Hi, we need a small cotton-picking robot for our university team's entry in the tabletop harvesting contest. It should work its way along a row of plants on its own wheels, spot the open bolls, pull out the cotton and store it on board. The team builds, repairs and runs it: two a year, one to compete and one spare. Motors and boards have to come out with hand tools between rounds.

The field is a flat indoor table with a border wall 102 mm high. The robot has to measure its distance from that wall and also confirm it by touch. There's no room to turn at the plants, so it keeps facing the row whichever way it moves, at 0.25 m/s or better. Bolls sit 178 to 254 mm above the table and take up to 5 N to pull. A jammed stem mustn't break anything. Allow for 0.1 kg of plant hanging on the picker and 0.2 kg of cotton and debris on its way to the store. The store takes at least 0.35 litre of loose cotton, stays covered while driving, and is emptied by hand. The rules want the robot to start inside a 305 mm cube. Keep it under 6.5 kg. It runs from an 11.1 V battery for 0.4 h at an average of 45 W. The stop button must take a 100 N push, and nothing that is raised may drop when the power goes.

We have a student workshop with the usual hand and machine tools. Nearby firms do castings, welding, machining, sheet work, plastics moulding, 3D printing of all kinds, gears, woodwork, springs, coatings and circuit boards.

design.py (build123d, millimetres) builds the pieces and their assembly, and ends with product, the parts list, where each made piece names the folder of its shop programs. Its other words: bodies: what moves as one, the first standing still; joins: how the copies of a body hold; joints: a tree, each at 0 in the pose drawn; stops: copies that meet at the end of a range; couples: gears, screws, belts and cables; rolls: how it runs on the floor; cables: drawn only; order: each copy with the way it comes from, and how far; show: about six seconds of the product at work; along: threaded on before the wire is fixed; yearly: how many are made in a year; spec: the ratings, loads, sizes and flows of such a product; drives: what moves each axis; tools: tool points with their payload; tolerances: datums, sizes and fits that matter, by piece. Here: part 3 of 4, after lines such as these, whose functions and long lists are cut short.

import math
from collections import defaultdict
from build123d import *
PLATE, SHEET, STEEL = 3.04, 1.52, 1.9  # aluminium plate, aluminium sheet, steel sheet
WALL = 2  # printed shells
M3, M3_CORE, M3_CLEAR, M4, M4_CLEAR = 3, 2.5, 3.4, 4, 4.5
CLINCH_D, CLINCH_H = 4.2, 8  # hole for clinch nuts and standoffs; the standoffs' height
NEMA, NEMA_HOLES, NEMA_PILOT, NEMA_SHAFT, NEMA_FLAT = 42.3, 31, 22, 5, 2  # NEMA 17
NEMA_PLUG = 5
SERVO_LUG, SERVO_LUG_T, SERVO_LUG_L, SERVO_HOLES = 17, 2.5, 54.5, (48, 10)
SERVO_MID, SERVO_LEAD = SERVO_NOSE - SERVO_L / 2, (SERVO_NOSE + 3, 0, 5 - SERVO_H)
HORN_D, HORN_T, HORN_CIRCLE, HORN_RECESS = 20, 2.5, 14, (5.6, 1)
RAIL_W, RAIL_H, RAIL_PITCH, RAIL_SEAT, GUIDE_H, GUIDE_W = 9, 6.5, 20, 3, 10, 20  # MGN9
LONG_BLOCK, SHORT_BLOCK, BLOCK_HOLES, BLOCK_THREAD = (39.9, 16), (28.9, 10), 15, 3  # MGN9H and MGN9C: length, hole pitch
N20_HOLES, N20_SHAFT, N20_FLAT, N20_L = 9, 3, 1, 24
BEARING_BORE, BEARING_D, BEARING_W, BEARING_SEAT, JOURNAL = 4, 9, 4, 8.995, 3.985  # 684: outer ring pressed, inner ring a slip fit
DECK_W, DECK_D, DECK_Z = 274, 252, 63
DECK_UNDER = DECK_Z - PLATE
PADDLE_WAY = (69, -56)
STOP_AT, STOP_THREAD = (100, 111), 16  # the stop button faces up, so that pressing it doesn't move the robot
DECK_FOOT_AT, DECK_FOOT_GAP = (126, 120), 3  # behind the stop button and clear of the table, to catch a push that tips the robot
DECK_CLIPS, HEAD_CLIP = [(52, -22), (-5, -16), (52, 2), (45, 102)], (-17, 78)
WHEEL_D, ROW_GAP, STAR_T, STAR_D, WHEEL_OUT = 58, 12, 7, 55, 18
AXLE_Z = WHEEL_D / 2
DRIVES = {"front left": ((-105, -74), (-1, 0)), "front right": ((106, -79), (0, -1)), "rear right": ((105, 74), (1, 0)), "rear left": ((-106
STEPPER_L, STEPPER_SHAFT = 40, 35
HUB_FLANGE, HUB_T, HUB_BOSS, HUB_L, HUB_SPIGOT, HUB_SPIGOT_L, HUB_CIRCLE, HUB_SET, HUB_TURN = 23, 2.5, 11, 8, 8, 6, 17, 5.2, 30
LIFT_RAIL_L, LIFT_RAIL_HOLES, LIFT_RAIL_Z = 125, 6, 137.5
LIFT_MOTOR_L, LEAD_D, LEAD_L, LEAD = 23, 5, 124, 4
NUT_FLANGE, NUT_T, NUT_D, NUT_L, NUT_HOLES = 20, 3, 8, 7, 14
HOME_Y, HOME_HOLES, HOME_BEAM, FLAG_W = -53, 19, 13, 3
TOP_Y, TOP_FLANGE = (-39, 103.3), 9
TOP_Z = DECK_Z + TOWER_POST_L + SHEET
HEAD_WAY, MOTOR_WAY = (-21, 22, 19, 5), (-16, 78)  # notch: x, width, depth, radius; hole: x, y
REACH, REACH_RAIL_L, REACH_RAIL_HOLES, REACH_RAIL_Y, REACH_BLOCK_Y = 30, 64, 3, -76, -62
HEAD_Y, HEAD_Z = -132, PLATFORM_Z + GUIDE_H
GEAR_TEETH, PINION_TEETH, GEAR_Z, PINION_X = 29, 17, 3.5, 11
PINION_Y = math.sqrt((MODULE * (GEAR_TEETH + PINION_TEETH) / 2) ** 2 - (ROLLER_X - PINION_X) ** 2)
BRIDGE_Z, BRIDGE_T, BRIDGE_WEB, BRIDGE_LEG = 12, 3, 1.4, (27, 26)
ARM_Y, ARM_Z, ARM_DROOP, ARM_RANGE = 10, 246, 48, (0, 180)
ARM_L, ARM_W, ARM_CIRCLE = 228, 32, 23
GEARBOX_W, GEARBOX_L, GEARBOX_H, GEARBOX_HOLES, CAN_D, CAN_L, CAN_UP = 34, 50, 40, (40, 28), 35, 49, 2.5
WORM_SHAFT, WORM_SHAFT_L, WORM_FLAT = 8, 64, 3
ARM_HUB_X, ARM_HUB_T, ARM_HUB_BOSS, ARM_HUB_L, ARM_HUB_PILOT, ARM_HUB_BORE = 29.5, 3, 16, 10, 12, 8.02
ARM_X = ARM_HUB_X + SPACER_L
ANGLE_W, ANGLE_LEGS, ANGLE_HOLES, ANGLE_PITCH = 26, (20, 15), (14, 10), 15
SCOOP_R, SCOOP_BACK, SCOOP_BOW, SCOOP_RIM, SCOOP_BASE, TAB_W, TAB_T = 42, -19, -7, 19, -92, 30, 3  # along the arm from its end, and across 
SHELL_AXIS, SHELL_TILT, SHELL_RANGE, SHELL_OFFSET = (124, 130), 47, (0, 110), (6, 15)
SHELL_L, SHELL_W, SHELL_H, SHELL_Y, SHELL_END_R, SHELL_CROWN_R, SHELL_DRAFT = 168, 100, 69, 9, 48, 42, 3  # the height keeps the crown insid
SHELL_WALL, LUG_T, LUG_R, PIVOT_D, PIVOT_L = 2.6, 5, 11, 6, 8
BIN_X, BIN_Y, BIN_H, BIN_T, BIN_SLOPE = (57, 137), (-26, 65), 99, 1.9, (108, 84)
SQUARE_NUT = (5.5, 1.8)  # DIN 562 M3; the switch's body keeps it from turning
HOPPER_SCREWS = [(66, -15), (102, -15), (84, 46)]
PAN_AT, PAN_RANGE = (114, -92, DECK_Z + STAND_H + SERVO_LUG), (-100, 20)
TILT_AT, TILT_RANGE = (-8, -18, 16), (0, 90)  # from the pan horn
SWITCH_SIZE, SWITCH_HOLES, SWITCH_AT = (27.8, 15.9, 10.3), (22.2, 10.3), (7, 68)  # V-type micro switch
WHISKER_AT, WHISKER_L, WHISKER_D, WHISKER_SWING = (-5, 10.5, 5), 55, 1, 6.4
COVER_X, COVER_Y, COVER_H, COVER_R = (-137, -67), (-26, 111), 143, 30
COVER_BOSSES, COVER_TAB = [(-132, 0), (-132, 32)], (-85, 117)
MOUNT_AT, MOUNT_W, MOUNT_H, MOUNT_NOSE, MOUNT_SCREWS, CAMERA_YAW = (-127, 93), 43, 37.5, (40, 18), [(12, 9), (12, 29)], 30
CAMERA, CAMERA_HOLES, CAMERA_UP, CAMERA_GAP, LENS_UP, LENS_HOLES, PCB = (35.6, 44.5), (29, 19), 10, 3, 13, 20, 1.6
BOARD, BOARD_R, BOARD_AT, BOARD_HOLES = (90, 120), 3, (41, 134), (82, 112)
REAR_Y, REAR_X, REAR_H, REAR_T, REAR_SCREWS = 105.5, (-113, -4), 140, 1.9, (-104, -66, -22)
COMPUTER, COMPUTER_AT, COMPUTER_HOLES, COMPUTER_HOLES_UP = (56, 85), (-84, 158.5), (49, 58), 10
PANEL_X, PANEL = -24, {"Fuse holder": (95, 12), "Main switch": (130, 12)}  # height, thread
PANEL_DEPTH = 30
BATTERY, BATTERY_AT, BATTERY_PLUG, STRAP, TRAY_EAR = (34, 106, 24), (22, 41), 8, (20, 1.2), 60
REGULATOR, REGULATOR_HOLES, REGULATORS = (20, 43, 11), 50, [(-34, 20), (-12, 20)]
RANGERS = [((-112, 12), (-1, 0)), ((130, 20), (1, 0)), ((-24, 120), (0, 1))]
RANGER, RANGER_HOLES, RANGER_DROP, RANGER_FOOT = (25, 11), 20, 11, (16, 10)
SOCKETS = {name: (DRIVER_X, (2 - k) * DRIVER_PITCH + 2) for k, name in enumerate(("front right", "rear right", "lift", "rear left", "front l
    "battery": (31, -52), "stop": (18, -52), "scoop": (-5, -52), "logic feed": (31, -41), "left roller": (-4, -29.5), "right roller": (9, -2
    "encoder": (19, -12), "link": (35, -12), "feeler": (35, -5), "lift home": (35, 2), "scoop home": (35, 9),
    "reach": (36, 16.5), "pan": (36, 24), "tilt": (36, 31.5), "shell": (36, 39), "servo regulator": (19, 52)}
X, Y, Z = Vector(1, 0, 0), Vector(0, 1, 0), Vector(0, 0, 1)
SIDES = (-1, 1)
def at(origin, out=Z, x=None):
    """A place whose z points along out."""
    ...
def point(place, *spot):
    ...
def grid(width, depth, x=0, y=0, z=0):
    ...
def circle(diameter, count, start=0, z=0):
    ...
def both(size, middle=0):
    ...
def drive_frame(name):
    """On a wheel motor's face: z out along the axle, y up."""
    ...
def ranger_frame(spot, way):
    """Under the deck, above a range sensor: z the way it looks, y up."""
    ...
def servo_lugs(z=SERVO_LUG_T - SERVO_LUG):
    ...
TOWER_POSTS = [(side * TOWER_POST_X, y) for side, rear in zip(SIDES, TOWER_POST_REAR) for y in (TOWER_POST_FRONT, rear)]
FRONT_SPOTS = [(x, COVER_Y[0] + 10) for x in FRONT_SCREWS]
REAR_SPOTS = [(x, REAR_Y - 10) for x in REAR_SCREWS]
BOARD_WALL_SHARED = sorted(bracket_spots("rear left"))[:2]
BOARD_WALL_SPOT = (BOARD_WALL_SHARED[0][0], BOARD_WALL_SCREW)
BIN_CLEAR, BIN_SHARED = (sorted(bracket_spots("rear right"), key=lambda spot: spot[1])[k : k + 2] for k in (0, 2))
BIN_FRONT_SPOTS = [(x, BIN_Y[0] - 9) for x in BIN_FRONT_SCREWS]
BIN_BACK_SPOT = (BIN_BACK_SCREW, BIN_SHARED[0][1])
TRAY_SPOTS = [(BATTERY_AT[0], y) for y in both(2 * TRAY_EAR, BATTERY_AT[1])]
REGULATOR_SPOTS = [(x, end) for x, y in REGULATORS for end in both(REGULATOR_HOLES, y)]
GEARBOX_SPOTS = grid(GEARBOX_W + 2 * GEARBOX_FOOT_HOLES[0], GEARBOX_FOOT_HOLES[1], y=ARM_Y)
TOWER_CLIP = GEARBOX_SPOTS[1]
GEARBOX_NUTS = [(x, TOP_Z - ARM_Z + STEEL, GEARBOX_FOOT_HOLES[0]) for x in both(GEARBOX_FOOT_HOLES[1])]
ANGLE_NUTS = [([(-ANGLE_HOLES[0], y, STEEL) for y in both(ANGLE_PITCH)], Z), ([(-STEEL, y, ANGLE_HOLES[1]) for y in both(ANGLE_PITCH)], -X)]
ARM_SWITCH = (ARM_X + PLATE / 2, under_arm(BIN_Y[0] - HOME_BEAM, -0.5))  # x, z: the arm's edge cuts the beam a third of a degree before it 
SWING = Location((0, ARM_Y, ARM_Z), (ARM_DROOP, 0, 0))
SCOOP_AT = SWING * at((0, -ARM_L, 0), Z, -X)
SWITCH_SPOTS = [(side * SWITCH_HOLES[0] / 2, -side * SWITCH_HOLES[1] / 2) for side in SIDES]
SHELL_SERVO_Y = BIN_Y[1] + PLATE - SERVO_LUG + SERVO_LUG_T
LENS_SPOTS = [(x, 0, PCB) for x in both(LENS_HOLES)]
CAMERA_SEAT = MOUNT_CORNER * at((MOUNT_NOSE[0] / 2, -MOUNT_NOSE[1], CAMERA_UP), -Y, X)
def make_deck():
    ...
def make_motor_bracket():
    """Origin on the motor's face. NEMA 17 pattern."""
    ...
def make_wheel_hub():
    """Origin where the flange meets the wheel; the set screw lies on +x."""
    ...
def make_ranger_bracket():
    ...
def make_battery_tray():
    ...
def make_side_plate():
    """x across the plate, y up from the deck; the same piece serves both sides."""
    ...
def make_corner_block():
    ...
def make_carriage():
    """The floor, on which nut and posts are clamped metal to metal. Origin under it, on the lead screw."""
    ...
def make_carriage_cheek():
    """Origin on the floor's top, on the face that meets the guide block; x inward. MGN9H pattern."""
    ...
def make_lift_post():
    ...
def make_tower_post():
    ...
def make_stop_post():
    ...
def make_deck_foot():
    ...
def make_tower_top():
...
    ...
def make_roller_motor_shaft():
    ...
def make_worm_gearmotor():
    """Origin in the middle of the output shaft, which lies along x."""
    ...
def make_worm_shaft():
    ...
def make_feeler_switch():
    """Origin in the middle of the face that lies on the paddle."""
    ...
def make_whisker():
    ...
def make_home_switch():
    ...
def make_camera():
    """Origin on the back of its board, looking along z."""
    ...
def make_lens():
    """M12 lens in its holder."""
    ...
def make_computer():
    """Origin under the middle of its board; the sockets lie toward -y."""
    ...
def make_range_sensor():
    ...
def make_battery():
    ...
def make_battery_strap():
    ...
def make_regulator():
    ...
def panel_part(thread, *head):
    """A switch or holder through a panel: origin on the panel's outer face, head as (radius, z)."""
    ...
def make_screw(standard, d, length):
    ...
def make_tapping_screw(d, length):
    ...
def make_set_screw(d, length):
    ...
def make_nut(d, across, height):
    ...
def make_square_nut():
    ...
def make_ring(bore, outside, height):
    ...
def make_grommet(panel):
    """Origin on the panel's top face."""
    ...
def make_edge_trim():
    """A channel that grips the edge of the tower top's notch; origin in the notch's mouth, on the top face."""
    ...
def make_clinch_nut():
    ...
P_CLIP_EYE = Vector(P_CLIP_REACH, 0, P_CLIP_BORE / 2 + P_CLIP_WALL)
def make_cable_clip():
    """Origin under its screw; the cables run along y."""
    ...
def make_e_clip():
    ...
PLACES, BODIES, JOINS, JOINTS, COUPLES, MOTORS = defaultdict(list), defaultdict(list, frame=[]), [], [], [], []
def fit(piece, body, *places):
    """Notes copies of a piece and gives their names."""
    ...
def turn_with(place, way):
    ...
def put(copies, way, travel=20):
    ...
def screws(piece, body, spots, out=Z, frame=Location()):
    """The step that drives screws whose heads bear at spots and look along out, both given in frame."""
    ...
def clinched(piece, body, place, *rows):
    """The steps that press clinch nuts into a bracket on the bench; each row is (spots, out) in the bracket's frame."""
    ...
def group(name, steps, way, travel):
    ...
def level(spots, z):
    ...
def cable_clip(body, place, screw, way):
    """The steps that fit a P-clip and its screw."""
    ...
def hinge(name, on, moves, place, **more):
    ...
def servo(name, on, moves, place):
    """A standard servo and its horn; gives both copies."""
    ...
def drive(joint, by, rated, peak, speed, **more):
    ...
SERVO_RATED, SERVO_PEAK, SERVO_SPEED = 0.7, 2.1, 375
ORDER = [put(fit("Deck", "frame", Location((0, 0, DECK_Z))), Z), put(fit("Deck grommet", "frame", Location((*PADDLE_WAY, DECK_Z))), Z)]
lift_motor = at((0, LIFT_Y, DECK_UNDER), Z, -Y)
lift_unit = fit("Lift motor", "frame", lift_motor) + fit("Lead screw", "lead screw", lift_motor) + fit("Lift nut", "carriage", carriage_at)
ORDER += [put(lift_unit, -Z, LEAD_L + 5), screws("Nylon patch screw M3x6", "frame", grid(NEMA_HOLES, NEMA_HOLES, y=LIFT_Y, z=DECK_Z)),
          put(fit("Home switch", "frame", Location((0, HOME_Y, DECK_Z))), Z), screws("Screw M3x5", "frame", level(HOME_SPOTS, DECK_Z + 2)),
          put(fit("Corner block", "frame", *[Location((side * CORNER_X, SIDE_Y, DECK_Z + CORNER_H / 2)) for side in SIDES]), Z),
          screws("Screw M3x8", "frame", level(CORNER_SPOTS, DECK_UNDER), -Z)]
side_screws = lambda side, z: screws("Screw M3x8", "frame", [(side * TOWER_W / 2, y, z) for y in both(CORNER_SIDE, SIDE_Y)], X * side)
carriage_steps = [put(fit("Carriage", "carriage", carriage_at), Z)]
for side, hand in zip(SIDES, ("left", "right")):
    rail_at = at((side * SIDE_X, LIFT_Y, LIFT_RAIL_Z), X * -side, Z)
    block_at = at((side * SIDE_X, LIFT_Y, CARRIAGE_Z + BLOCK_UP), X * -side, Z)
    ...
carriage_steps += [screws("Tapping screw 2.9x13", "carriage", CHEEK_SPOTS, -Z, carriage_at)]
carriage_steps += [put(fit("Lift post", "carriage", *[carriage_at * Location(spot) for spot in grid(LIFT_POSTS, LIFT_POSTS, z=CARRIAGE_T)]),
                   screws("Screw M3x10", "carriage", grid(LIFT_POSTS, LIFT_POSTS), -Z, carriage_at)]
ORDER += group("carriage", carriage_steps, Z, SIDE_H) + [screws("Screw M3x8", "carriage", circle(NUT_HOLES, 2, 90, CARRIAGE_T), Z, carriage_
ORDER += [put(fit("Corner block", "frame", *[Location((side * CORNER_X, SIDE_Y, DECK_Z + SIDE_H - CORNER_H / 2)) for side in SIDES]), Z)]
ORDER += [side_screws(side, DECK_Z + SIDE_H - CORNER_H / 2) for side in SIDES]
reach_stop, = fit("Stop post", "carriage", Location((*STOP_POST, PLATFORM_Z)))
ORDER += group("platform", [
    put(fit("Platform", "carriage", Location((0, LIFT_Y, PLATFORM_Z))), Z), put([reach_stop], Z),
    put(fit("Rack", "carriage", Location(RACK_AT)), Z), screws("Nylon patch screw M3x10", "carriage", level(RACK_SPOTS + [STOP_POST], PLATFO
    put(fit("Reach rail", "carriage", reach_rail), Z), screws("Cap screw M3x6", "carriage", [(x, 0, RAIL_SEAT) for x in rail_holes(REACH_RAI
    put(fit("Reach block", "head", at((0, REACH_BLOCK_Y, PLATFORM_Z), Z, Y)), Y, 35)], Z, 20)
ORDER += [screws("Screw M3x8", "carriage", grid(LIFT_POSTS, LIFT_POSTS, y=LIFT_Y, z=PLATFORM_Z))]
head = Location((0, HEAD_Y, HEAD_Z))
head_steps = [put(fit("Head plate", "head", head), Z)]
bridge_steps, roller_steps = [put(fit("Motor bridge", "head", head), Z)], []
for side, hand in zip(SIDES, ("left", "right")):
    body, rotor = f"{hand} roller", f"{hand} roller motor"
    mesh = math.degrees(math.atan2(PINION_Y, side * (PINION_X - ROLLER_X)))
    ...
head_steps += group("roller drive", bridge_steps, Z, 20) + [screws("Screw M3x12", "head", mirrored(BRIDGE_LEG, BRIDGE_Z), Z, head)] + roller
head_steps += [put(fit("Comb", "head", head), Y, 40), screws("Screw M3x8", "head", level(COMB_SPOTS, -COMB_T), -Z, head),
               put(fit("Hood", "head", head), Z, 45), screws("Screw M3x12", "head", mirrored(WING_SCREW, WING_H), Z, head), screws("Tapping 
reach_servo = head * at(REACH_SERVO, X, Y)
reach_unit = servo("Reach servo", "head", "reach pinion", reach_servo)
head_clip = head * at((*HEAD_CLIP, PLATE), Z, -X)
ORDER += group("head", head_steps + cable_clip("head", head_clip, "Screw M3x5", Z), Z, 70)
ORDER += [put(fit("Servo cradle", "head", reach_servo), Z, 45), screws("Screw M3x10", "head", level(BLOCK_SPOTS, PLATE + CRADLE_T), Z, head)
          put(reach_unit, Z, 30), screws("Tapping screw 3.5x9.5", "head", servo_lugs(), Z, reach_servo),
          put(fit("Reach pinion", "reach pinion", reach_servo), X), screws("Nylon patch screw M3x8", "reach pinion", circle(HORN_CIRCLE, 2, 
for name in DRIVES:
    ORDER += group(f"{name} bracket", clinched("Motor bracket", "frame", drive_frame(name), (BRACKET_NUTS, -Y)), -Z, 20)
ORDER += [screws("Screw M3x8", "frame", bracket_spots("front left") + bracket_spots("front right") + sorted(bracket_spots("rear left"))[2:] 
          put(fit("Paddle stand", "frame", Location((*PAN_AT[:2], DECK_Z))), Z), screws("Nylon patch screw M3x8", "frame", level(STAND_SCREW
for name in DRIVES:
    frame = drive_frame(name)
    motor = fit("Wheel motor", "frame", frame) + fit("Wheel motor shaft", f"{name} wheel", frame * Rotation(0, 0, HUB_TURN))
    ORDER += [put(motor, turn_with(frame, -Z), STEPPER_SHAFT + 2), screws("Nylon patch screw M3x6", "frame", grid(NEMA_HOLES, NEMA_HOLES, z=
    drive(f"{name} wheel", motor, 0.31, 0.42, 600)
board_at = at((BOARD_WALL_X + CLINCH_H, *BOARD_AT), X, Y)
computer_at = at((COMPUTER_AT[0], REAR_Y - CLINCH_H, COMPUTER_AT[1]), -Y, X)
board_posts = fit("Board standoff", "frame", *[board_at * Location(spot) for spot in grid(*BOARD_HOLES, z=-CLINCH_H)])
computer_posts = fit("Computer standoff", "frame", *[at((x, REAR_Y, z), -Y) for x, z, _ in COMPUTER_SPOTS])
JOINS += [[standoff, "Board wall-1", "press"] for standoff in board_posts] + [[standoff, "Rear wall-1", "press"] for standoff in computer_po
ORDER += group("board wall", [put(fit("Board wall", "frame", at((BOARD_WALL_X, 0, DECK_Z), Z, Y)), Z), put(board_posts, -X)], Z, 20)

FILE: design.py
ORDER += [screws("Screw M3x8", "frame", level(BOARD_WALL_SHARED, DECK_Z + SHEET)), screws("Screw M3x5", "frame", level([BOARD_WALL_SPOT], DECK_Z + SHEET)),
          put(fit("Carrier board", "frame", board_at), X), screws("Screw M3x6", "frame", grid(*BOARD_HOLES, z=PCB), Z, board_at)]
ORDER += group("rear wall", [put(fit("Rear wall", "frame", Location((0, REAR_Y, DECK_Z))), Z), put(computer_posts, Y)], Z, 20) + [screws("Screw M3x5", "frame", level(REAR_SPOTS, DECK_Z + REAR_T))]
for name, (z, thread) in PANEL.items():
    ORDER += [put(fit(name, "frame", at((PANEL_X, REAR_Y, z), Y)), Y, PANEL_DEPTH + 2), put(fit(f"Panel nut M{thread}", "frame", at((PANEL_X, REAR_Y - REAR_T, z), -Y)), -Y, PANEL_DEPTH)]
stop_at = Location((*STOP_AT, DECK_Z))
ORDER += [put(fit("Stop button", "frame", stop_at), Z, PANEL_DEPTH + 2), put(fit(f"Panel nut M{STOP_THREAD}", "frame", at((*STOP_AT, DECK_UNDER), -Z)), -Z, PANEL_DEPTH)]
ORDER += [put(fit("Deck foot", "frame", at((*DECK_FOOT_AT, DECK_UNDER), -Z)), -Z), screws("Nylon patch screw M3x8", "frame", level([DECK_FOOT_AT], DECK_Z))]
ORDER += [put(fit("Computer", "frame", computer_at), Z, COMPUTER[1] + 5), screws("Nylon patch cap screw M2.5x6", "frame", grid(*COMPUTER_HOLES, y=COMPUTER_HOLES_UP, z=PCB), Z, computer_at),
          put(fit("Logic regulator", "frame", Location((*REGULATORS[0], DECK_Z))) + fit("Servo regulator", "frame", Location((*REGULATORS[1], DECK_Z))), Z),
          screws("Screw M3x5", "frame", level(REGULATOR_SPOTS, DECK_Z + 2)),
          put(fit("Battery tray", "frame", Location((*BATTERY_AT, DECK_Z))), Z), screws("Screw M3x5", "frame", level(TRAY_SPOTS, DECK_Z + WALL)),
          put(fit("Battery", "frame", Location((*BATTERY_AT, DECK_Z + WALL))), Z),
          {"put": fit("Battery strap", "frame", Location((*BATTERY_AT, DECK_UNDER))), "in_place": "tied"}]
JOINS += [["Battery strap-1", "Battery-1", "tie"], ["Battery strap-1", "Deck-1", "tie"]]  # closed by hook and loop

# Bin: two walls that carry the shell's hinge, and the hopper between them
shell_servo = at((SHELL_AXIS[0], SHELL_SERVO_Y, SHELL_AXIS[1]), -Y, Z)
shell_unit = servo("Shell servo", "frame", "shell", shell_servo)
ORDER += group("bin back", [put(fit("Bin back", "frame", Location((0, BIN_Y[1], DECK_Z))), Z), put(shell_unit, Y),
                            screws("Nylon patch screw M3x6", "frame", servo_lugs(-SERVO_LUG), -Z, shell_servo)], Z, 10)
ORDER += [screws("Screw M3x10", "frame", level(BIN_SHARED, DECK_Z + PLATE)), screws("Screw M3x6", "frame", level([BIN_BACK_SPOT], DECK_Z + PLATE)),
          put(fit("Hopper", "frame", Location((0, 0, DECK_Z))), Z, BIN_H), screws("Screw M3x5", "frame", level(HOPPER_SCREWS, DECK_Z + WALL))]
arm_switch = at((ARM_SWITCH[0], BIN_Y[0], ARM_SWITCH[1]), -Y, X)
ORDER += group("bin front", [put(fit("Bin front", "frame", Location((0, BIN_Y[0] + BIN_T, DECK_Z))), Z), put(fit("Home switch", "frame", arm_switch), -Y),
                             put(fit("Square nut", "frame", *[arm_switch * Location((x, 0, 2)) for x in both(HOME_HOLES)]), -Y),
                             screws("Nylon patch screw M3x6", "frame", [(x, 0, -BIN_T) for x in both(HOME_HOLES)], -Z, arm_switch)], Z, 10)
ORDER += [screws("Screw M3x5", "frame", level(BIN_FRONT_SPOTS, DECK_Z + BIN_T))]

# Tower top, arms and scoop
along, across = turn_with(SWING, -Y), turn_with(SWING, Z)
flat = (across - along).normalized()
worm_unit = fit("Worm gearmotor", "frame", Location(SWING.position)) + fit("Worm shaft", "arms", at(SWING.position, X, flat))
tower_clip = at((*TOWER_CLIP[:2], TOP_Z - SHEET), -Z, Y)
top_steps, arm_steps = [put(worm_unit, Z)], []
for side, hand in zip(SIDES, ("left", "right")):
    cheek = at((side * GEARBOX_W / 2, ARM_Y, ARM_Z), X * side, Y * side)
    hub_at = at((side * ARM_HUB_X, ARM_Y, ARM_Z), X * side, flat)
    arm_at = at((side * (ARM_X + PLATE / 2), ARM_Y, ARM_Z), X * side, along)
    top_steps += [*group(f"{hand} cheek", clinched("Gearbox bracket", "frame", cheek, (GEARBOX_NUTS, Y)), X * side, 20), screws("Nylon patch screw M4x6", "frame", grid(*GEARBOX_HOLES, z=STEEL), Z, cheek)]
    arm_steps += [put(fit("Arm hub", "arms", hub_at), X * side), screws("Nylon patch set screw M4x5", "arms", [(WORM_FLAT + 5, 0, -(ARM_HUB_L + ARM_HUB_T) / 2)], X, hub_at),
                  put(fit("Arm spacer", "arms", hub_at), X * side, 10), put(fit("Arm", "arms", arm_at), across, 20),
                  screws("Nylon patch screw M3x35", "arms", circle(ARM_CIRCLE, 4, z=PLATE / 2), Z, arm_at),
                  *group(f"{hand} angle", clinched("Scoop bracket", "arms", at(SCOOP_AT.position + X * side * ARM_X, X * -side, along), *ANGLE_NUTS), along, 25),
                  screws("Nylon patch screw M3x8", "arms", [(ARM_L - ANGLE_HOLES[0], y, PLATE / 2) for y in both(ANGLE_PITCH)], Z, arm_at)]
top_steps += [put(fit("Tower top", "frame", Location((0, 0, TOP_Z))), -Z), screws("Nylon patch screw M3x5", "frame", level([spot for spot in GEARBOX_SPOTS if spot != TOWER_CLIP], TOP_Z - SHEET), -Z),
              *cable_clip("frame", tower_clip, "Nylon patch screw M3x8", -Z),
              put(fit("Tower grommet", "frame", Location((*MOTOR_WAY, TOP_Z))), -Z), put(fit("Edge trim", "frame", Location((HEAD_WAY[0], TOP_Y[0], TOP_Z))), -Y, HEAD_WAY[2] + 5)]
JOINS += [["Edge trim-1", "Tower top-1", "clamp"], ["Scoop baffle-1", "Scoop-1", "glue"]]
ORDER += [put(fit("Tower post", "frame", *[Location((*spot, DECK_Z)) for spot in TOWER_POSTS]), Z), screws("Screw M3x8", "frame", level(TOWER_POSTS, DECK_UNDER), -Z)]
ORDER += group("tower top", top_steps, Z, 60) + [screws("Screw M3x8", "frame", level(TOWER_POSTS, TOP_Z))] + arm_steps
ORDER += group("scoop", [put(fit("Scoop", "arms", SCOOP_AT), along), put(fit("Scoop baffle", "arms", Location()), -along, 60)], along, 60)
ORDER += [screws("Nylon patch screw M3x8", "arms", [(x, TAB_T, z) for x, z, _ in grid(2 * (ARM_X - ANGLE_HOLES[1]), ANGLE_PITCH)], Y, SCOOP_AT)]
# The controller lifts the arms only while the shell's servo reports 60 degrees or more, and shuts the shell only while the arms' home switch is made.
# At switch-on it opens the shell, then lowers the arms slowly to that switch, where the right one comes to lie on its post.
# The switch is set once, with the arm on its post and the shell open: it is slid up until the beam is cut, then 0.5 further.
hinge("scoop", "frame", "arms", at(SWING.position, -X), range=ARM_RANGE, after={"shell": 60})
drive("scoop", worm_unit, 2.5, 6, 90, brake=True)

# Shell
shell_at = Location((SHELL_AXIS[0], SHELL_Y, SHELL_AXIS[1]), (0, SHELL_TILT, 0))
ORDER += [put(fit("Shell", "shell", shell_at), turn_with(shell_at, Z), 100), screws("Nylon patch screw M3x8", "shell", circle(HORN_CIRCLE, 4, z=LUG_T), Z, shell_servo),
          put(fit("Pivot pin", "frame", at((SHELL_AXIS[0], BIN_Y[0] + BIN_T, SHELL_AXIS[1]), Y)), Y, PIVOT_L + 2),
          screws("Nylon patch screw M3x8", "frame", [(SHELL_AXIS[0], BIN_Y[0], SHELL_AXIS[1])], -Y)]
hinge("shell", "frame", "shell", at(shell_at.position, Y), range=SHELL_RANGE)
drive("shell", shell_unit, SERVO_RATED, SERVO_PEAK, SERVO_SPEED)

# Paddle unit
pan_at = Location(PAN_AT)
pan_servo, tilt_servo = at(PAN_AT, Z, -Y), pan_at * at(TILT_AT, -Y, X)
switch_at = tilt_servo * Location((*SWITCH_AT, PLATE))
whisker_at = switch_at * Location(WHISKER_AT)
pan_unit, tilt_unit = servo("Pan servo", "frame", "pan bracket", pan_servo), servo("Tilt servo", "pan bracket", "paddle", tilt_servo)
feeler = fit("Feeler switch", "paddle", switch_at) + fit("Whisker", "whisker", whisker_at)
ORDER += [put(pan_unit, X, 25), screws("Tapping screw 2.9x9.5", "frame", servo_lugs(), Z, pan_servo),
          put(fit("Pan bracket", "pan bracket", pan_at), Z), screws("Nylon patch screw M3x5", "pan bracket", level(PAN_SCREWS, WALL), Z, pan_at),
          put(tilt_unit, Z, 30), screws("Tapping screw 2.9x9.5", "pan bracket", servo_lugs(), Z, tilt_servo),
          put(fit("Paddle", "paddle", tilt_servo), -Y), screws("Nylon patch screw M3x6", "paddle", circle(HORN_CIRCLE, 4, z=PLATE), Z, tilt_servo),
          put(feeler, -Y), screws("Screw M3x14", "paddle", level(SWITCH_SPOTS, SWITCH_SIZE[2]), Z, switch_at)]
hinge("paddle pan", "frame", "pan bracket", pan_servo, range=PAN_RANGE)
hinge("paddle tilt", "pan bracket", "paddle", at(tilt_servo.position, Y), range=TILT_RANGE)
hinge("whisker", "paddle", "whisker", at(whisker_at.position, Y), range=(0, WHISKER_SWING), holds_by=feeler)
drive("paddle pan", pan_unit, SERVO_RATED, SERVO_PEAK, SERVO_SPEED)
drive("paddle tilt", tilt_unit, SERVO_RATED, SERVO_PEAK, SERVO_SPEED)

# Box front, camera and cover
mount_at = Location((MOUNT_AT[0], COVER_Y[0], DECK_Z + MOUNT_AT[1]))
camera_at = mount_at * CAMERA_SEAT * Location((0, 0, CAMERA_GAP))
lens_at = camera_at * Location((0, LENS_UP, 0))
ORDER += group("box front", [
    put(fit("Box front", "frame", Location((0, COVER_Y[0], DECK_Z))), Z), put(fit("Camera mount", "frame", mount_at), -Y),
    screws("Tapping screw 2.9x9.5", "frame", [(x, SHEET, z) for x, z in MOUNT_SCREWS], Y, mount_at),
    *group("camera", [put(fit("Camera", "frame", camera_at) + fit("Lens", "frame", lens_at), Z), screws("Cap screw M1.6x4", "frame", level(LENS_SPOTS, 0), -Z, lens_at)], turn_with(camera_at, Z), 20),
    screws("Tapping screw 2.2x6.5", "frame", [(x, CAMERA_HOLES[1], PCB) for x in both(CAMERA_HOLES[0])], Z, camera_at)], -X, 100)
ORDER += [screws("Screw M3x5", "frame", level(FRONT_SPOTS, DECK_Z + SHEET)),
          put(fit("Cover", "frame", Location((COVER_X[0], COVER_Y[0], DECK_Z))), -X, 80),
          screws("Tapping screw 2.9x9.5", "frame", level(COVER_BOSSES, DECK_UNDER), -Z), screws("Screw M3x6", "frame", level([COVER_TAB], DECK_Z + 3))]

# Range sensors and wheels
for ranger in RANGERS:
    frame = ranger_frame(*ranger)
    ORDER += [put(fit("Ranger bracket", "frame", frame), -Z), screws("Screw M3x6", "frame", [(x, -3, -RANGER_FOOT[1]) for x in both(RANGER_FOOT[0])], -Y, frame),
              put(fit("Range sensor", "frame", frame * Location((0, -RANGER_DROP, 0))), turn_with(frame, Z), 10),
              screws("Tapping screw 2.2x6.5", "frame", [(x, -RANGER_DROP, PCB) for x in both(RANGER_HOLES)], Z, frame)]
deck_clips = [at((*spot, DECK_UNDER), -Z, Y) for spot in DECK_CLIPS]
for place in deck_clips:
    ORDER += cable_clip("frame", place, "Screw M3x5", -Z)
TREADS = defaultdict(list)

for name in DRIVES:
    frame, body = drive_frame(name), f"{name} wheel"
    out, wheel_at = turn_with(frame, Z), frame * Location((0, 0, WHEEL_OUT))
    hub_at = wheel_at * Location((0, 0, WHEEL_FACE), (0, 0, HUB_TURN))
    hinge(body, "frame", body, wheel_at)
    for k, place in enumerate(TYRE_PLACES, 1):
        TREADS[body] += fit("Wheel roller", f"{name} roller {k}", wheel_at * place)
        hinge(f"{name} roller {k}", body, f"{name} roller {k}", wheel_at * place)
    ORDER += group(body, [put(fit("Wheel frame", body, wheel_at) + TREADS[body], out), put(fit("Wheel hub", body, hub_at), out),
                          screws("Nylon patch cap screw M2.5x6", body, circle(HUB_CIRCLE, 3, 60, HUB_T), Z, hub_at)], out, STEPPER_SHAFT)
    ORDER += [screws("Nylon patch set screw M3x3", body, [(NEMA_FLAT + 3, 0, HUB_SET)], X, hub_at)]


# ---- Harness
def cable(d, colours, *corners):
    """A lead of one sheath, or of several cores side by side, along straight runs with rounded corners; a corner is a point of the frame, or (body, point)."""
    bodies = [c[0] if isinstance(c[0], str) else "frame" for c in corners]
    spots = [Vector(c[1] if isinstance(c[0], str) else c) for c in corners]
    runs = [b - a for a, b in zip(spots, spots[1:])]
    ways = [run.normalized() for run in runs]
    room = [run.length / (1 if k in (0, len(runs) - 1) else 2) for k, run in enumerate(runs)]
    side = ways[0].cross(ways[1]).normalized()
    through = [(bodies[0], spots[0], ways[0], side)]
    for k in range(1, len(runs)):
        before, after = ways[k - 1], ways[k]
        back = min(5 * d * math.tan(math.radians(before.get_angle(after)) / 2), room[k - 1], room[k])
        through.append((bodies[k], spots[k] - before * back, before, side))
        side -= (before + after) * side.dot(after) / (1 + before.dot(after))
        through.append((bodies[k], spots[k] + after * back, after, side))
    through.append((bodies[-1], spots[-1], ways[-1], side))
    kept = [now for before, now in zip([None] + through, through) if not before or (now[1] - before[1]).length > 0.01]
    cores = colours.split()
    return [{"d": d, "finish": f"{colour} rubber", "through": [[body, tuple(spot + side * d * (k - (len(cores) - 1) / 2)), tuple(way)] for body, spot, way, side in kept]}
            for k, colour in enumerate(cores)]


def plug(name, lane, aside=0):
    """The last two corners of a lead that comes to a socket of the carrier board from x = lane."""
    end = point(board_at, *SOCKETS[name], PCB) + Y * aside
    return (lane, end.Y, end.Z), tuple(end)


def riser(name, lane, z):
    """The same for a lead that comes up through the deck from height z."""
    corner, end = plug(name, lane)
    return (lane, end[1], z), corner, end


def servo_lead(body, place, length):
    return (body, point(place, SERVO_LEAD)), (body, point(place, Vector(SERVO_LEAD) + X * length))


def motor_plug(place, length, run):
    return [tuple(point(place, -NEMA / 2 - NEMA_PLUG - out, 0, 4 - length)) for out in (0, run)]


def header(pin):
    return [tuple(point(computer_at, COMPUTER_HOLES[0] / 2, COMPUTER_HOLES_UP + 24 - 2.54 * pin, 10 + out)) for out in (14, 0)]


def terminal(name, x):
    return [(PANEL_X + x, REAR_Y - PANEL_DEPTH - out, PANEL[name][0]) for out in (0, 14)]


def regulator_lead(k, end):
    x, y = REGULATORS[k]
    return [(x, y + end * 15, DECK_Z + REGULATOR[2] + out) for out in (0, 22)]


def ranger_lead(k):
    return [tuple(point(ranger_frame(*RANGERS[k]), 0, -RANGER_DROP - RANGER[1] / 2 - drop, z)) for drop, z in ((0, 3.3), (8, 3.3), (8, -16))]


def clipped(clip, dx, dz, body="frame", run=10):
    """Two corners, one on each side of a P-clip's eye and off its middle by dx and dz."""
    return [(body, point(clip, P_CLIP_EYE + Vector(dx, y, dz))) for y in (run, -run)]


def stop_lead(k, lane):
    """From the stop button under the deck, up through the rear window, to its socket."""
    x, z, socket = STOP_AT[0] + 2 * k, 20 - 2 * k, point(board_at, SOCKETS["stop"][0] + 2.75 * k, SOCKETS["stop"][1], PCB)
    return [(x, STOP_AT[1], DECK_Z - PANEL_DEPTH), (x, STOP_AT[1], z), (75, STOP_AT[1] + 1.6 * k, z), *clipped(deck_clips[3], 1.6 * k, 0, run=-12)[::-1], (lane + 20, socket.Y + 25, 48),
            (lane, socket.Y + 4, 48), (lane, socket.Y + 4, socket.Z), (lane - 30, socket.Y, socket.Z), tuple(socket)]


def head_loop(x, z, lane):
    """The loop that hangs in the tower and pays out 80 for the lift and the reach: down through the notch to z, and up to the clip under the tower top."""
    (_, before), (_, after) = clipped(tower_clip, lane, 0)
    return ("head", (x, TOP_Y[0] + 9, HEAD_Z + 7)), (x, TOP_Y[0] + 9, 185), (x, -15, z), (before.X, before.Y, z), tuple(before), tuple(after), (after.X - 4, after.Y, 180)


paddle_way = lambda x, y, *heights: [(PADDLE_WAY[0] + x, PADDLE_WAY[1] + y, z) for z in heights]
cell = lambda x, out: (BATTERY_AT[0] + x, BATTERY_AT[1] + BATTERY[1] / 2 - 8, DECK_Z + WALL + BATTERY[2] + BATTERY_PLUG + out)
roller_lead = lambda side, x, y: ("head", point(head, side * PINION_X + x, PINION_Y + y, BRIDGE_Z + N20_L - 4))
can_lead = lambda y, drop: (MOTOR_WAY[0] + 2.5, MOTOR_WAY[1] + y, ARM_Z + CAN_UP + 0.2 - math.sqrt((CAN_D / 2) ** 2 - (MOTOR_WAY[0] + 2.5) ** 2) - drop)
FOUR_CORE, POWER_CORE, FEED_CORE, THIN_CORE = 3, 2.8, 2.2, 1.2
LIGHT_CORE = 1.7  # AWG 22, for the crimps of XH and Micro-Fit plugs
TWIN, SERVO_CORES, LINK_CORES, BUS_CORES = "red black", "brown red orange", "black yellow green", "red black yellow blue"

# Rails: battery 11.1 V, 10 A fuse, main switch, socket "battery". The stop button in the "stop" loop feeds the motor rail (11.1 V, 8 A).
# "logic feed" (2 A resettable fuse) goes to the 5 V 4 A regulator for the computer, whose USB feeds the camera (1 W) and whose header feeds three range sensors (3.3 V, an I2C bus each);
# the board has its own 5 V 0.5 A and 3.3 V regulators for the controller and the logic. "servo regulator" feeds the 6 V 8 A regulator from the motor rail and takes its output back.
# Four wheel steppers (1.2 A) and the lift stepper (1 A): one A4988 each, four-core leads. Scoop motor (limited to 3 A): a DRV8871, with its encoder at "encoder".
# Roller motors: a DRV8870 each, limited to 0.49 A and wired in opposite senses. The controller reads both currents; after half a second at the limit it reverses, then stops.
# Reach, shell, pan and tilt servos (2.2 A at stall): each its own socket and 1.5 A resettable fuse on the 6 V rail; the shell's fourth core reports its angle.
# "lift home", "scoop home" and "feeler": switch inputs. "link" is the serial line to the computer. No brakes or fans.
# Each job has a plug of its own kind: battery XT30, stop Mini-Fit, scoop Micro-Fit, servo regulator VH 4, logic feed XH 2, servos XH 3, steppers XH 4, shell XH 5,
# rollers PH 2, switches PH 3, encoder PH 4, link PH 5.
# Leads are wrapped where they pass a P-clip, so that it grips them; the wrap and the leads' plugs aren't drawn
CABLES = [
    *cable(POWER_CORE, "red", cell(-3.6, 0), cell(-3.6, 12), (16, 52, 105), (PANEL_X + 2, 52, PANEL["Fuse holder"][0]), terminal("Fuse holder", 2)[0]),
    *cable(POWER_CORE, "red", *terminal("Fuse holder", -2), *terminal("Main switch", -2)[::-1]),
    *cable(POWER_CORE, "red", *terminal("Main switch", 2), (-62, 61, 112), *plug("battery", -84, 2.5)),
    *cable(POWER_CORE, "black", cell(3.6, 0), cell(3.6, 16), (26, 46, 113), (-60, 46, 113), *plug("battery", -90, -2.5)),
    *cable(POWER_CORE, "red", *stop_lead(-1, -14)),
    *cable(POWER_CORE, "red", *stop_lead(1, -22)),
    *cable(LIGHT_CORE, TWIN, *regulator_lead(0, 1), *plug("logic feed", -80)),
    *cable(FEED_CORE, TWIN, *regulator_lead(0, -1), (-50, 30, 130), (-59.5, 45, header(0)[0][2]), header(0)[1]),
    *cable(FEED_CORE, TWIN, *regulator_lead(1, 1), (-30, 50, 160), *plug("servo regulator", -80, 4)),
    *cable(FEED_CORE, TWIN, *regulator_lead(1, -1), (-30, 25, 160), *plug("servo regulator", -80, -4)),
    *cable(FOUR_CORE, "black", *motor_plug(drive_frame("front left"), STEPPER_L, 50)[:1], *riser("front left", -69, AXLE_Z)),
    *cable(FOUR_CORE, "black", *motor_plug(drive_frame("rear left"), STEPPER_L, 22), (-56, 4, AXLE_Z), *riser("rear left", -76, AXLE_Z + 6)),
    *cable(FOUR_CORE, "black", *motor_plug(lift_motor, LIFT_MOTOR_L, 50), *riser("lift", -81, 41)),
    *cable(FOUR_CORE, "black", *motor_plug(drive_frame("rear right"), STEPPER_L, 30), *clipped(deck_clips[1], 1.6, 0, run=19), (-48, -5, 45), *riser("rear right", -86, 45)),
    *cable(FOUR_CORE, "black", *motor_plug(drive_frame("front right"), STEPPER_L, 20), *clipped(deck_clips[1], -1.6, 0, run=19), (-48, -9, 49), *riser("front right", -91, 49)),
    *cable(LIGHT_CORE, TWIN, can_lead(-2.5, 0), can_lead(-2.5, 48), (-40, 35, 150), *plug("scoop", -66)),
    *cable(FOUR_CORE, "grey", can_lead(2.5, 0), can_lead(2.5, 54), (-40, 44, 150), *plug("encoder", -72)),
    *cable(THIN_CORE, SERVO_CORES, *servo_lead("head", reach_servo, 15), *head_loop(-15.5, 130, -1.9), (-52, 40, 149), *plug("reach", -85)),
    *cable(THIN_CORE, TWIN, roller_lead(-1, -6, 0), roller_lead(-1, -13, 0), ("head", (-24, -112, 228)), ("head", (-24, -95, 228)), *clipped(head_clip, -1.5, 0, "head"),
          *head_loop(-24.5, 126, 0), (-55, 30, 124), *plug("left roller", -85)),
    *cable(THIN_CORE, TWIN, roller_lead(1, 0, -5), roller_lead(1, 0, -13), ("head", (-28, -125, 240)), ("head", (-28, -110, 228)), ("head", (-28, -95, 228)), *clipped(head_clip, 1.5, 0, "head"),
          *head_loop(-27.5, 122, 1.9), (-55, 34, 130), *plug("right roller", -85)),
    *cable(THIN_CORE, SERVO_CORES + " white", *servo_lead("frame", shell_servo, 12), (100, 99, 150), (30, 90, 150), (-10, 55, 160), *plug("shell", -70)),
    *cable(THIN_CORE, SERVO_CORES, *servo_lead("frame", pan_servo, 10), (130, -115, 80), (130, -47, 76), (80, -47, 76), *paddle_way(0, -3, 76, 50), *clipped(deck_clips[0], -1.9, 0),
          (-63, 22, 52), (-63, 22, 165), *plug("pan", -90)),
    *cable(THIN_CORE, SERVO_CORES, *servo_lead("pan bracket", tilt_servo, 14), (133, -66, 168), (132, -48, 168), (132, -44, 82), (80, -44, 82), *paddle_way(2, 1.5, 82, 48), *clipped(deck_clips[0], 0, 0),
          (-66, 24, 50), (-66, 24, 173), *plug("tilt", -90)),
    *cable(THIN_CORE, TWIN, ("paddle", point(switch_at, -22.9, 4, 5)), ("paddle", point(switch_at, -28, 4, 5)), ("paddle", point(switch_at, -28, -4, -14)), ("paddle", (102, -103, 175)),
          (114, -75, 190), (126, -48, 182), (128.5, -42, 88), (80, -42, 88), *paddle_way(-2.5, 2, 88, 52), *clipped(deck_clips[0], 1.9, 0), (-69, 26, 54), (-69, 26, 131), *plug("feeler", -90)),
    *cable(THIN_CORE, "red black white", (0, HOME_Y + 3.2, DECK_Z + 4), (0, -36, DECK_Z + 4), (-10, -20, 110), (-45, 20, 140), *plug("lift home", -85)),
    *cable(THIN_CORE, "red black white", *[tuple(point(arm_switch, 0, -3.2 - drop, 4)) for drop in (0, 22)], (35, -22, 138), (-10, -5, 145), (-45, 24, 145), *plug("scoop home", -88)),
    *cable(THIN_CORE, LINK_CORES, *header(4)[::-1], (-75, 71, 150), *plug("link", -92)),
    *cable(THIN_CORE, BUS_CORES, *ranger_lead(0)[:2], (-92, 14, 35.5), (-92, 14, 70), (-75, 50, header(8)[0][2]), *header(8)),
    *cable(THIN_CORE, BUS_CORES, *ranger_lead(1), *clipped(deck_clips[2], 0, 0), (-73, 30, 46), (-73, 30, 70), (-70, 50, header(11)[0][2]), *header(11)),
    *cable(THIN_CORE, BUS_CORES, *ranger_lead(2), (-30, 40, 35.5), (-78, 30, 35.5), (-78, 30, 70), (-66, 50, header(14)[0][2]), *header(14)),
    *cable(FOUR_CORE, "grey", *[tuple(point(camera_at, 0, -CAMERA[1] / 2 - drop, 3)) for drop in (0, 18)], (-85, -26, 120), (-85, 30, 104),
          *[tuple(point(computer_at, -1, -COMPUTER[1] / 2 - 2 - drop, 9)) for drop in (14, 0)]),
]

if __name__ == "__main__":
    copies = lambda name, piece: [place * piece for place in PLACES[name]]
    servo_case, servo_horn, regulator = make_servo(), make_servo_horn(), make_regulator()
    assembly = Compound(children=[
        *copies("Deck", make_deck()),  # Deck
        *copies("Side plate", make_side_plate()),  # Side plate
        *copies("Platform", make_platform()),  # Platform
        *copies("Head plate", make_head_plate()),  # Head plate
        *copies("Arm", make_arm()),  # Arm
        *copies("Paddle", make_paddle()),  # Paddle
        *copies("Tower top", make_tower_top()),  # Tower top
        *copies("Box front", make_box_front()),  # Box front
        *copies("Board wall", make_board_wall()),  # Board wall
        *copies("Rear wall", make_rear_wall()),  # Rear wall
        *copies("Bin front", make_bin_front()),  # Bin front
        *copies("Bin back", make_bin_back()),  # Bin back
        *copies("Motor bracket", make_motor_bracket()),  # Motor bracket
        *copies("Gearbox bracket", make_gearbox_bracket()),  # Gearbox bracket
        *copies("Scoop bracket", make_scoop_bracket()),  # Scoop bracket
        *copies("Corner block", make_corner_block()),  # Corner block
        *copies("Wheel hub", make_wheel_hub()),  # Wheel hub
        *copies("Arm hub", make_arm_hub()),  # Arm hub
        *copies("Bearing housing", make_bearing_housing()),  # Bearing housing
        *copies("Bearing sleeve", make_bearing_sleeve()),  # Bearing sleeve
        *copies("Bearing spacer", make_bearing_spacer()),  # Bearing spacer
        *copies("Lift post", make_lift_post()),  # Lift post
        *copies("Tower post", make_tower_post()),  # Tower post
        *copies("Stop post", make_stop_post()),  # Stop post
        *copies("Deck foot", make_deck_foot()),  # Deck foot
        *copies("Pivot pin", make_pivot_pin()),  # Pivot pin
        *copies("Roller shaft", make_roller_shaft()),  # Roller shaft
        *copies("Cover", make_cover()),  # Cover
        *copies("Hood", make_hood()),  # Hood
        *copies("Scoop", make_scoop()),  # Scoop
        *copies("Scoop baffle", make_scoop_baffle()),  # Scoop baffle
        *copies("Shell", make_shell()),  # Shell
        *copies("Left roller", make_left_roller()),  # Left roller
        *copies("Right roller", make_right_roller()),  # Right roller
        *copies("Comb", make_comb()),  # Comb
        *copies("Roller gear", make_roller_gear()),  # Roller gear
        *copies("Roller pinion", make_roller_pinion()),  # Roller pinion
        *copies("Reach pinion", make_reach_pinion()),  # Reach pinion
        *copies("Rack", make_rack()),  # Rack
        *copies("Carriage", make_carriage()),  # Carriage
        *copies("Carriage cheek", make_carriage_cheek()),  # Carriage cheek
        *copies("Hopper", make_hopper()),  # Hopper
        *copies("Arm spacer", make_arm_spacer()),  # Arm spacer
        *copies("Camera mount", make_camera_mount()),  # Camera mount
        *copies("Paddle stand", make_paddle_stand()),  # Paddle stand
        *copies("Servo cradle", make_servo_cradle()),  # Servo cradle
        *copies("Pan bracket", make_pan_bracket()),  # Pan bracket
        *copies("Motor bridge", make_motor_bridge()),  # Motor bridge
        *copies("Battery tray", make_battery_tray()),  # Battery tray
        *copies("Ranger bracket", make_ranger_bracket()),  # Ranger bracket
        *copies("Carrier board", make_carrier_board()),  # Carrier board
        *copies("Wheel motor", stepper(STEPPER_L)),  # Wheel motor
        *copies("Wheel motor shaft", make_stepper_shaft()),  # Wheel motor shaft
        *copies("Wheel frame", make_wheel_frame()),  # Wheel frame
        *copies("Wheel roller", make_wheel_roller()),  # Wheel roller
        *copies("Lift motor", stepper(LIFT_MOTOR_L)),  # Lift motor
        *copies("Lead screw", make_lead_screw()),  # Lead screw
        *copies("Lift nut", make_lift_nut()),  # Lift nut
        *copies("Lift rail", rail(LIFT_RAIL_L, LIFT_RAIL_HOLES)),  # Lift rail
        *copies("Lift block", guide_block(*LONG_BLOCK)),  # Lift block
        *copies("Reach rail", rail(REACH_RAIL_L, REACH_RAIL_HOLES)),  # Reach rail
        *copies("Reach block", guide_block(*SHORT_BLOCK)),  # Reach block
        *copies("Reach servo", servo_case),  # Reach servo
        *copies("Reach servo horn", servo_horn),  # Reach servo horn
        *copies("Shell servo", servo_case),  # Shell servo
        *copies("Shell servo horn", servo_horn),  # Shell servo horn
        *copies("Pan servo", servo_case),  # Pan servo
        *copies("Pan servo horn", servo_horn),  # Pan servo horn
        *copies("Tilt servo", servo_case),  # Tilt servo
        *copies("Tilt servo horn", servo_horn),  # Tilt servo horn
        *copies("Roller motor", make_roller_motor()),  # Roller motor
        *copies("Roller motor shaft", make_roller_motor_shaft()),  # Roller motor shaft
        *copies("Worm gearmotor", make_worm_gearmotor()),  # Worm gearmotor
        *copies("Worm shaft", make_worm_shaft()),  # Worm shaft
        *copies("Feeler switch", make_feeler_switch()),  # Feeler switch
        *copies("Whisker", make_whisker()),  # Whisker
        *copies("Home switch", make_home_switch()),  # Home switch
        *copies("Camera", make_camera()),  # Camera
        *copies("Lens", make_lens()),  # Lens
        *copies("Computer", make_computer()),  # Computer
        *copies("Range sensor", make_range_sensor()),  # Range sensor
        *copies("Battery", make_battery()),  # Battery
        *copies("Battery strap", make_battery_strap()),  # Battery strap
        *copies("E-clip", make_e_clip()),  # E-clip
        *copies("Deck grommet", make_grommet(PLATE)),  # Deck grommet
        *copies("Tower grommet", make_grommet(SHEET)),  # Tower grommet
        *copies("Edge trim", make_edge_trim()),  # Edge trim
        *copies("Logic regulator", regulator),  # Logic regulator
        *copies("Servo regulator", regulator),  # Servo regulator
        *copies("Fuse holder", panel_part(12, (6, 2), (6, 10), (0, 10))),  # Fuse holder
        *copies("Main switch", panel_part(12, (4, 2), (4, 5), (1.8, 5), (2.5, 18), (0, 19))),  # Main switch
        *copies("Stop button", panel_part(STOP_THREAD, (6, 2), (6, 9), (14, 11), (14, 16), (9, 19), (0, 20))),  # Stop button
        *copies("Panel nut M12", make_nut(12, 18, 6)),  # Panel nut M12
        *copies("Panel nut M16", make_nut(16, 24, 8)),  # Panel nut M16
        *copies("Bearing outer ring", make_ring(5.9, BEARING_D, BEARING_W)),  # Bearing outer ring
        *copies("Bearing inner ring", make_ring(BEARING_BORE, 5.6, BEARING_W)),  # Bearing inner ring
        *copies("Cable clip", make_cable_clip()),  # Cable clip
        *copies("Clinch nut", make_clinch_nut()),  # Clinch nut
        *copies("Square nut", make_square_nut()),  # Square nut
        *copies("Board standoff", make_ring(M3, CLINCH_D, CLINCH_H)),  # Board standoff
        *copies("Computer standoff", make_ring(2.5, CLINCH_D, CLINCH_H)),  # Computer standoff
        *copies("Screw M3x5", make_screw("ISO7380", 3, 5)),  # Screw M3x5
        *copies("Screw M3x6", make_screw("ISO7380", 3, 6)),  # Screw M3x6
        *copies("Screw M3x8", make_screw("ISO7380", 3, 8)),  # Screw M3x8
        *copies("Screw M3x10", make_screw("ISO7380", 3, 10)),  # Screw M3x10
        *copies("Screw M3x12", make_screw("ISO7380", 3, 12)),  # Screw M3x12
        *copies("Screw M3x14", make_screw("ISO7380", 3, 14)),  # Screw M3x14
        *copies("Nylon patch screw M3x5", make_screw("ISO7380", 3, 5)),  # Nylon patch screw M3x5
        *copies("Nylon patch screw M3x6", make_screw("ISO7380", 3, 6)),  # Nylon patch screw M3x6
        *copies("Nylon patch screw M3x8", make_screw("ISO7380", 3, 8)),  # Nylon patch screw M3x8
        *copies("Nylon patch screw M3x10", make_screw("ISO7380", 3, 10)),  # Nylon patch screw M3x10
        *copies("Nylon patch screw M3x35", make_screw("ISO7380", 3, 35)),  # Nylon patch screw M3x35
        *copies("Nylon patch screw M4x6", make_screw("ISO7380", 4, 6)),  # Nylon patch screw M4x6
        *copies("Nylon patch cap screw M1.6x3", make_screw("ISO4762", 1.6, 3)),  # Nylon patch cap screw M1.6x3
        *copies("Cap screw M1.6x4", make_screw("ISO4762", 1.6, 4)),  # Cap screw M1.6x4
        *copies("Nylon patch cap screw M2.5x6", make_screw("ISO4762", 2.5, 6)),  # Nylon patch cap screw M2.5x6
        *copies("Cap screw M3x6", make_screw("ISO4762", 3, 6)),  # Cap screw M3x6
        *copies("Nylon patch set screw M3x3", make_set_screw(3, 3)),  # Nylon patch set screw M3x3
        *copies("Nylon patch set screw M4x5", make_set_screw(4, 5)),  # Nylon patch set screw M4x5
        *copies("Tapping screw 2.2x6.5", make_tapping_screw(2.2, 6.5)),  # Tapping screw 2.2x6.5
        *copies("Tapping screw 2.9x9.5", make_tapping_screw(2.9, 9.5)),  # Tapping screw 2.9x9.5
        *copies("Tapping screw 2.9x13", make_tapping_screw(2.9, 13)),  # Tapping screw 2.9x13
        *copies("Tapping screw 3.5x9.5", make_tapping_screw(3.5, 9.5)),  # Tapping screw 3.5x9.5
    ])

BLUE, DARK, GREY = "#587ca3 plastic", "#4a4a4a plastic", "#8a8a8a paint"


def made(material, finish, *names):
    return {name: {"folder": name.lower().replace(" ", "_"), "material": material, "finish": finish} for name in names}


def unit(name, *parts):
    """A bought unit; each part is (piece, finish, material, grams, its threads ...)."""
    return {piece: {"bought": name, "finish": finish, "material": material, "grams": grams, **({"threads": sum(threads, [])} if threads else {})} for piece, finish, material, grams, *threads in parts}


def threads(d, pitch, spots, depth, out=Z, male=False):
    return [{"male": male, "d": d, "pitch": pitch, "from": tuple(Vector(spot)), "to": tuple(Vector(spot) - out * depth)} for spot in spots]


NEMA_THREADS = threads(M3, 0.5, grid(NEMA_HOLES, NEMA_HOLES), 5)
# Screws that turn or shake are bought with a nylon patch (DIN 267-28), as liquid lock would crack the printed pieces.
STANDARDS = {"Screw": "ISO7380", "Nylon patch screw": "ISO7380", "Cap screw": "ISO4762", "Nylon patch cap screw": "ISO4762", "Nylon patch set screw": "ISO4026", "Tapping screw": "TAPPING"}
PIECES = (
    made("aluminium 5052-H32", GREY, "Deck", "Side plate", "Platform", "Head plate", "Arm", "Paddle", "Tower top", "Box front", "Board wall", "Rear wall", "Bin front", "Bin back")
    | made("aluminium 5052-H32", "#587ca3 paint", "Carriage")
    | made("steel DC01", GREY, "Motor bracket", "Gearbox bracket", "Scoop bracket")
    | made("aluminium 6061-T6", "aluminium", "Corner block", "Wheel hub", "Arm hub", "Bearing housing", "Bearing sleeve", "Bearing spacer", "Roller gear", "Reach pinion")
    | made("brass C360", "brass", "Lift post", "Tower post", "Stop post", "Deck foot", "Pivot pin", "Roller pinion", "Rack")
    | made("alloy steel 42CrMo4", "blackened steel", "Roller shaft")
    | made("resin", BLUE, "Cover", "Hood", "Scoop", "Shell", "Left roller", "Right roller")
    | made("resin", DARK, "Comb")
    | made("resin", "clear", "Scoop baffle")
    | made("PETG", BLUE, "Carriage cheek", "Arm spacer", "Camera mount", "Paddle stand", "Servo cradle")
    | made("PETG", DARK, "Hopper", "Pan bracket", "Motor bridge", "Battery tray", "Ranger bracket")
    | made("FR4", "green plastic", "Carrier board")
    | unit("NEMA 17 stepper motor 42 x 40, 1.2 A, 0.42 N m, 5 x 35 D shaft", ("Wheel motor", "#3c3c3c paint", "steel", 265, NEMA_THREADS), ("Wheel motor shaft", "steel", "steel", 10))
    | unit("omni wheel 58 mm, double row, rubber rollers, 3 kg", ("Wheel frame", "aluminium", "aluminium", 38, threads(2.5, 0.45, circle(HUB_CIRCLE, 3, HUB_TURN + 60, WHEEL_FACE), 6)), ("Wheel roller", "#555555 rubber", "rubber", 2))
    | unit("NEMA 17 stepper motor 42 x 23, 1 A, 0.13 N m, with lead screw Tr5x4 and nut", ("Lift motor", "#3c3c3c paint", "steel", 125, NEMA_THREADS), ("Lead screw", "stainless steel", "stainless steel", 20),
           ("Lift nut", "brass", "brass", 8, threads(M3, 0.5, circle(NUT_HOLES, 2, 90), NUT_T)))
    | unit("linear guide MGN9H, rail 125", ("Lift rail", "steel", "steel", 47), ("Lift block", "steel", "steel", 26, threads(M3, 0.5, grid(LONG_BLOCK[1], BLOCK_HOLES, z=GUIDE_H), BLOCK_THREAD)))
    | unit("linear guide MGN9C, rail 64", ("Reach rail", "steel", "steel", 24), ("Reach block", "steel", "steel", 16, threads(M3, 0.5, grid(SHORT_BLOCK[1], BLOCK_HOLES, z=GUIDE_H), BLOCK_THREAD)))
    | {piece: entry for name, finish, lead in (("Reach", "#d0307c plastic", ""), ("Shell", "#808080 plastic", " with feedback lead"), ("Pan", "#808080 plastic", ""), ("Tilt", "#808080 plastic", ""))
       for piece, entry in unit(f"standard servo 6 V, 2.1 N m, 180 degrees, metal gears, potentiometer{lead}, 25T disc horn", (f"{name} servo", finish, "PA6", 56),
                                (f"{name} servo horn", "aluminium", "aluminium", 4, threads(M3, 0.5, circle(HORN_CIRCLE, 4), HORN_T))).items()}
    | unit("N20 gear motor 12 V, 298:1, 110 rpm, 0.32 N m stall, with suppression capacitor", ("Roller motor", "steel", "steel", 9, threads(1.6, 0.35, [(x, 0, 0) for x in both(N20_HOLES)], 2.5)), ("Roller motor shaft", "steel", "steel", 1))
    | unit("worm gear motor 12 V, 15 rpm, 6 N m stall, self-locking, double 8 mm shaft, Hall encoder, with suppression capacitor",
           ("Worm gearmotor", GREY, "zinc", 335, *[threads(M4, 0.7, [(side * GEARBOX_W / 2, y, z) for y, z, _ in grid(*GEARBOX_HOLES)], 6, X * side) for side in SIDES]), ("Worm shaft", "steel", "steel", 25))
    | unit("micro switch V type with sprung wire lever, 5 V 0.1 A", ("Feeler switch", "#a0909a plastic", "PBT-GF30", 6), ("Whisker", "stainless steel", "stainless steel", 0.4))
    | unit("slotted optical home switch 5 V, open collector", ("Home switch", "black plastic", "PC", 2))
    | unit("square nut DIN 562 M3", ("Square nut", "zinc steel", "steel", 0.35, threads(M3, 0.5, [(0, 0, SQUARE_NUT[1])], SQUARE_NUT[1])))
    | unit("machine vision camera module 5 V 1 W with M12 lens", ("Camera", "#b8323c plastic", "FR4", 14), ("Lens", "aluminium", "aluminium", 5, threads(1.6, 0.35, LENS_SPOTS, 3.5, -Z)))
    | unit("single-board computer 85 x 56, 5 V 6 W", ("Computer", "#1f5a3c plastic", "FR4", 46))
    | unit("laser range sensor module 3.3 V, 2 m", ("Range sensor", "black plastic", "FR4", 1.5))
    | unit("lithium polymer battery 3S 11.1 V 2.2 Ah with protection, thermistor and XT60 plug", ("Battery", "#202838 plastic", "PVC", 180))
    | {"Battery strap": {"bought": "hook-and-loop battery strap 20 x 200", "finish": "black fabric", "material": "fabric", "grams": 3, "flexible": True}}
    | unit("nylon P-clip 8 mm", ("Cable clip", "black plastic", "PA6", 0.4))
    | unit("cable grommet 14 x 16 for a 3 mm panel", ("Deck grommet", "black rubber", "rubber", 0.8))
    | unit("cable grommet 14 x 16 for a 1.5 mm panel", ("Tower grommet", "black rubber", "rubber", 0.7))
    | {"Edge trim": {"bought": "clip-on nylon edge trim for a 1.5 mm panel, 56 long", "finish": "black plastic", "material": "PA6", "grams": 0.4, "flexible": True}}
    | unit("step-down regulator 12 V to 5 V 4 A", ("Logic regulator", "black plastic", "ABS", 18))
    | unit("step-down regulator 12 V to 6 V 8 A", ("Servo regulator", "black plastic", "ABS", 20))
    | unit("panel fuse holder with 10 A fuse", ("Fuse holder", "black plastic", "PA6", 7, threads(12, 1, [(0, 0, 0)], 14, male=True)))
    | unit("toggle switch 24 V 15 A", ("Main switch", "steel", "steel", 14, threads(12, 1, [(0, 0, 0)], 14, male=True)))
    | unit("latching emergency stop button 24 V 10 A", ("Stop button", "red plastic", "PC", 18, threads(STOP_THREAD, 1, [(0, 0, 0)], 14, male=True)))
    | {"Panel nut M12": {"bought": "ISO4035 M12x1"}, "Panel nut M16": {"bought": "ISO4035 M16x1"}, "Bearing outer ring": {"bought": "BEARING 684"}, "Bearing inner ring": {"bought": "BEARING 684"},
       "E-clip": {"bought": "DIN6799 3.2", "flexible": True}, "Clinch nut": {"bought": "CLINCH M3"},
       "Board standoff": {"bought": "STANDOFF M3x8"}, "Computer standoff": {"bought": "STANDOFF M2.5x8"}}
    | {name: {"bought": f"{STANDARDS[kind]} {size}"} for name in PLACES for kind, _, size in [name.rpartition(" ")] if kind in STANDARDS}
)
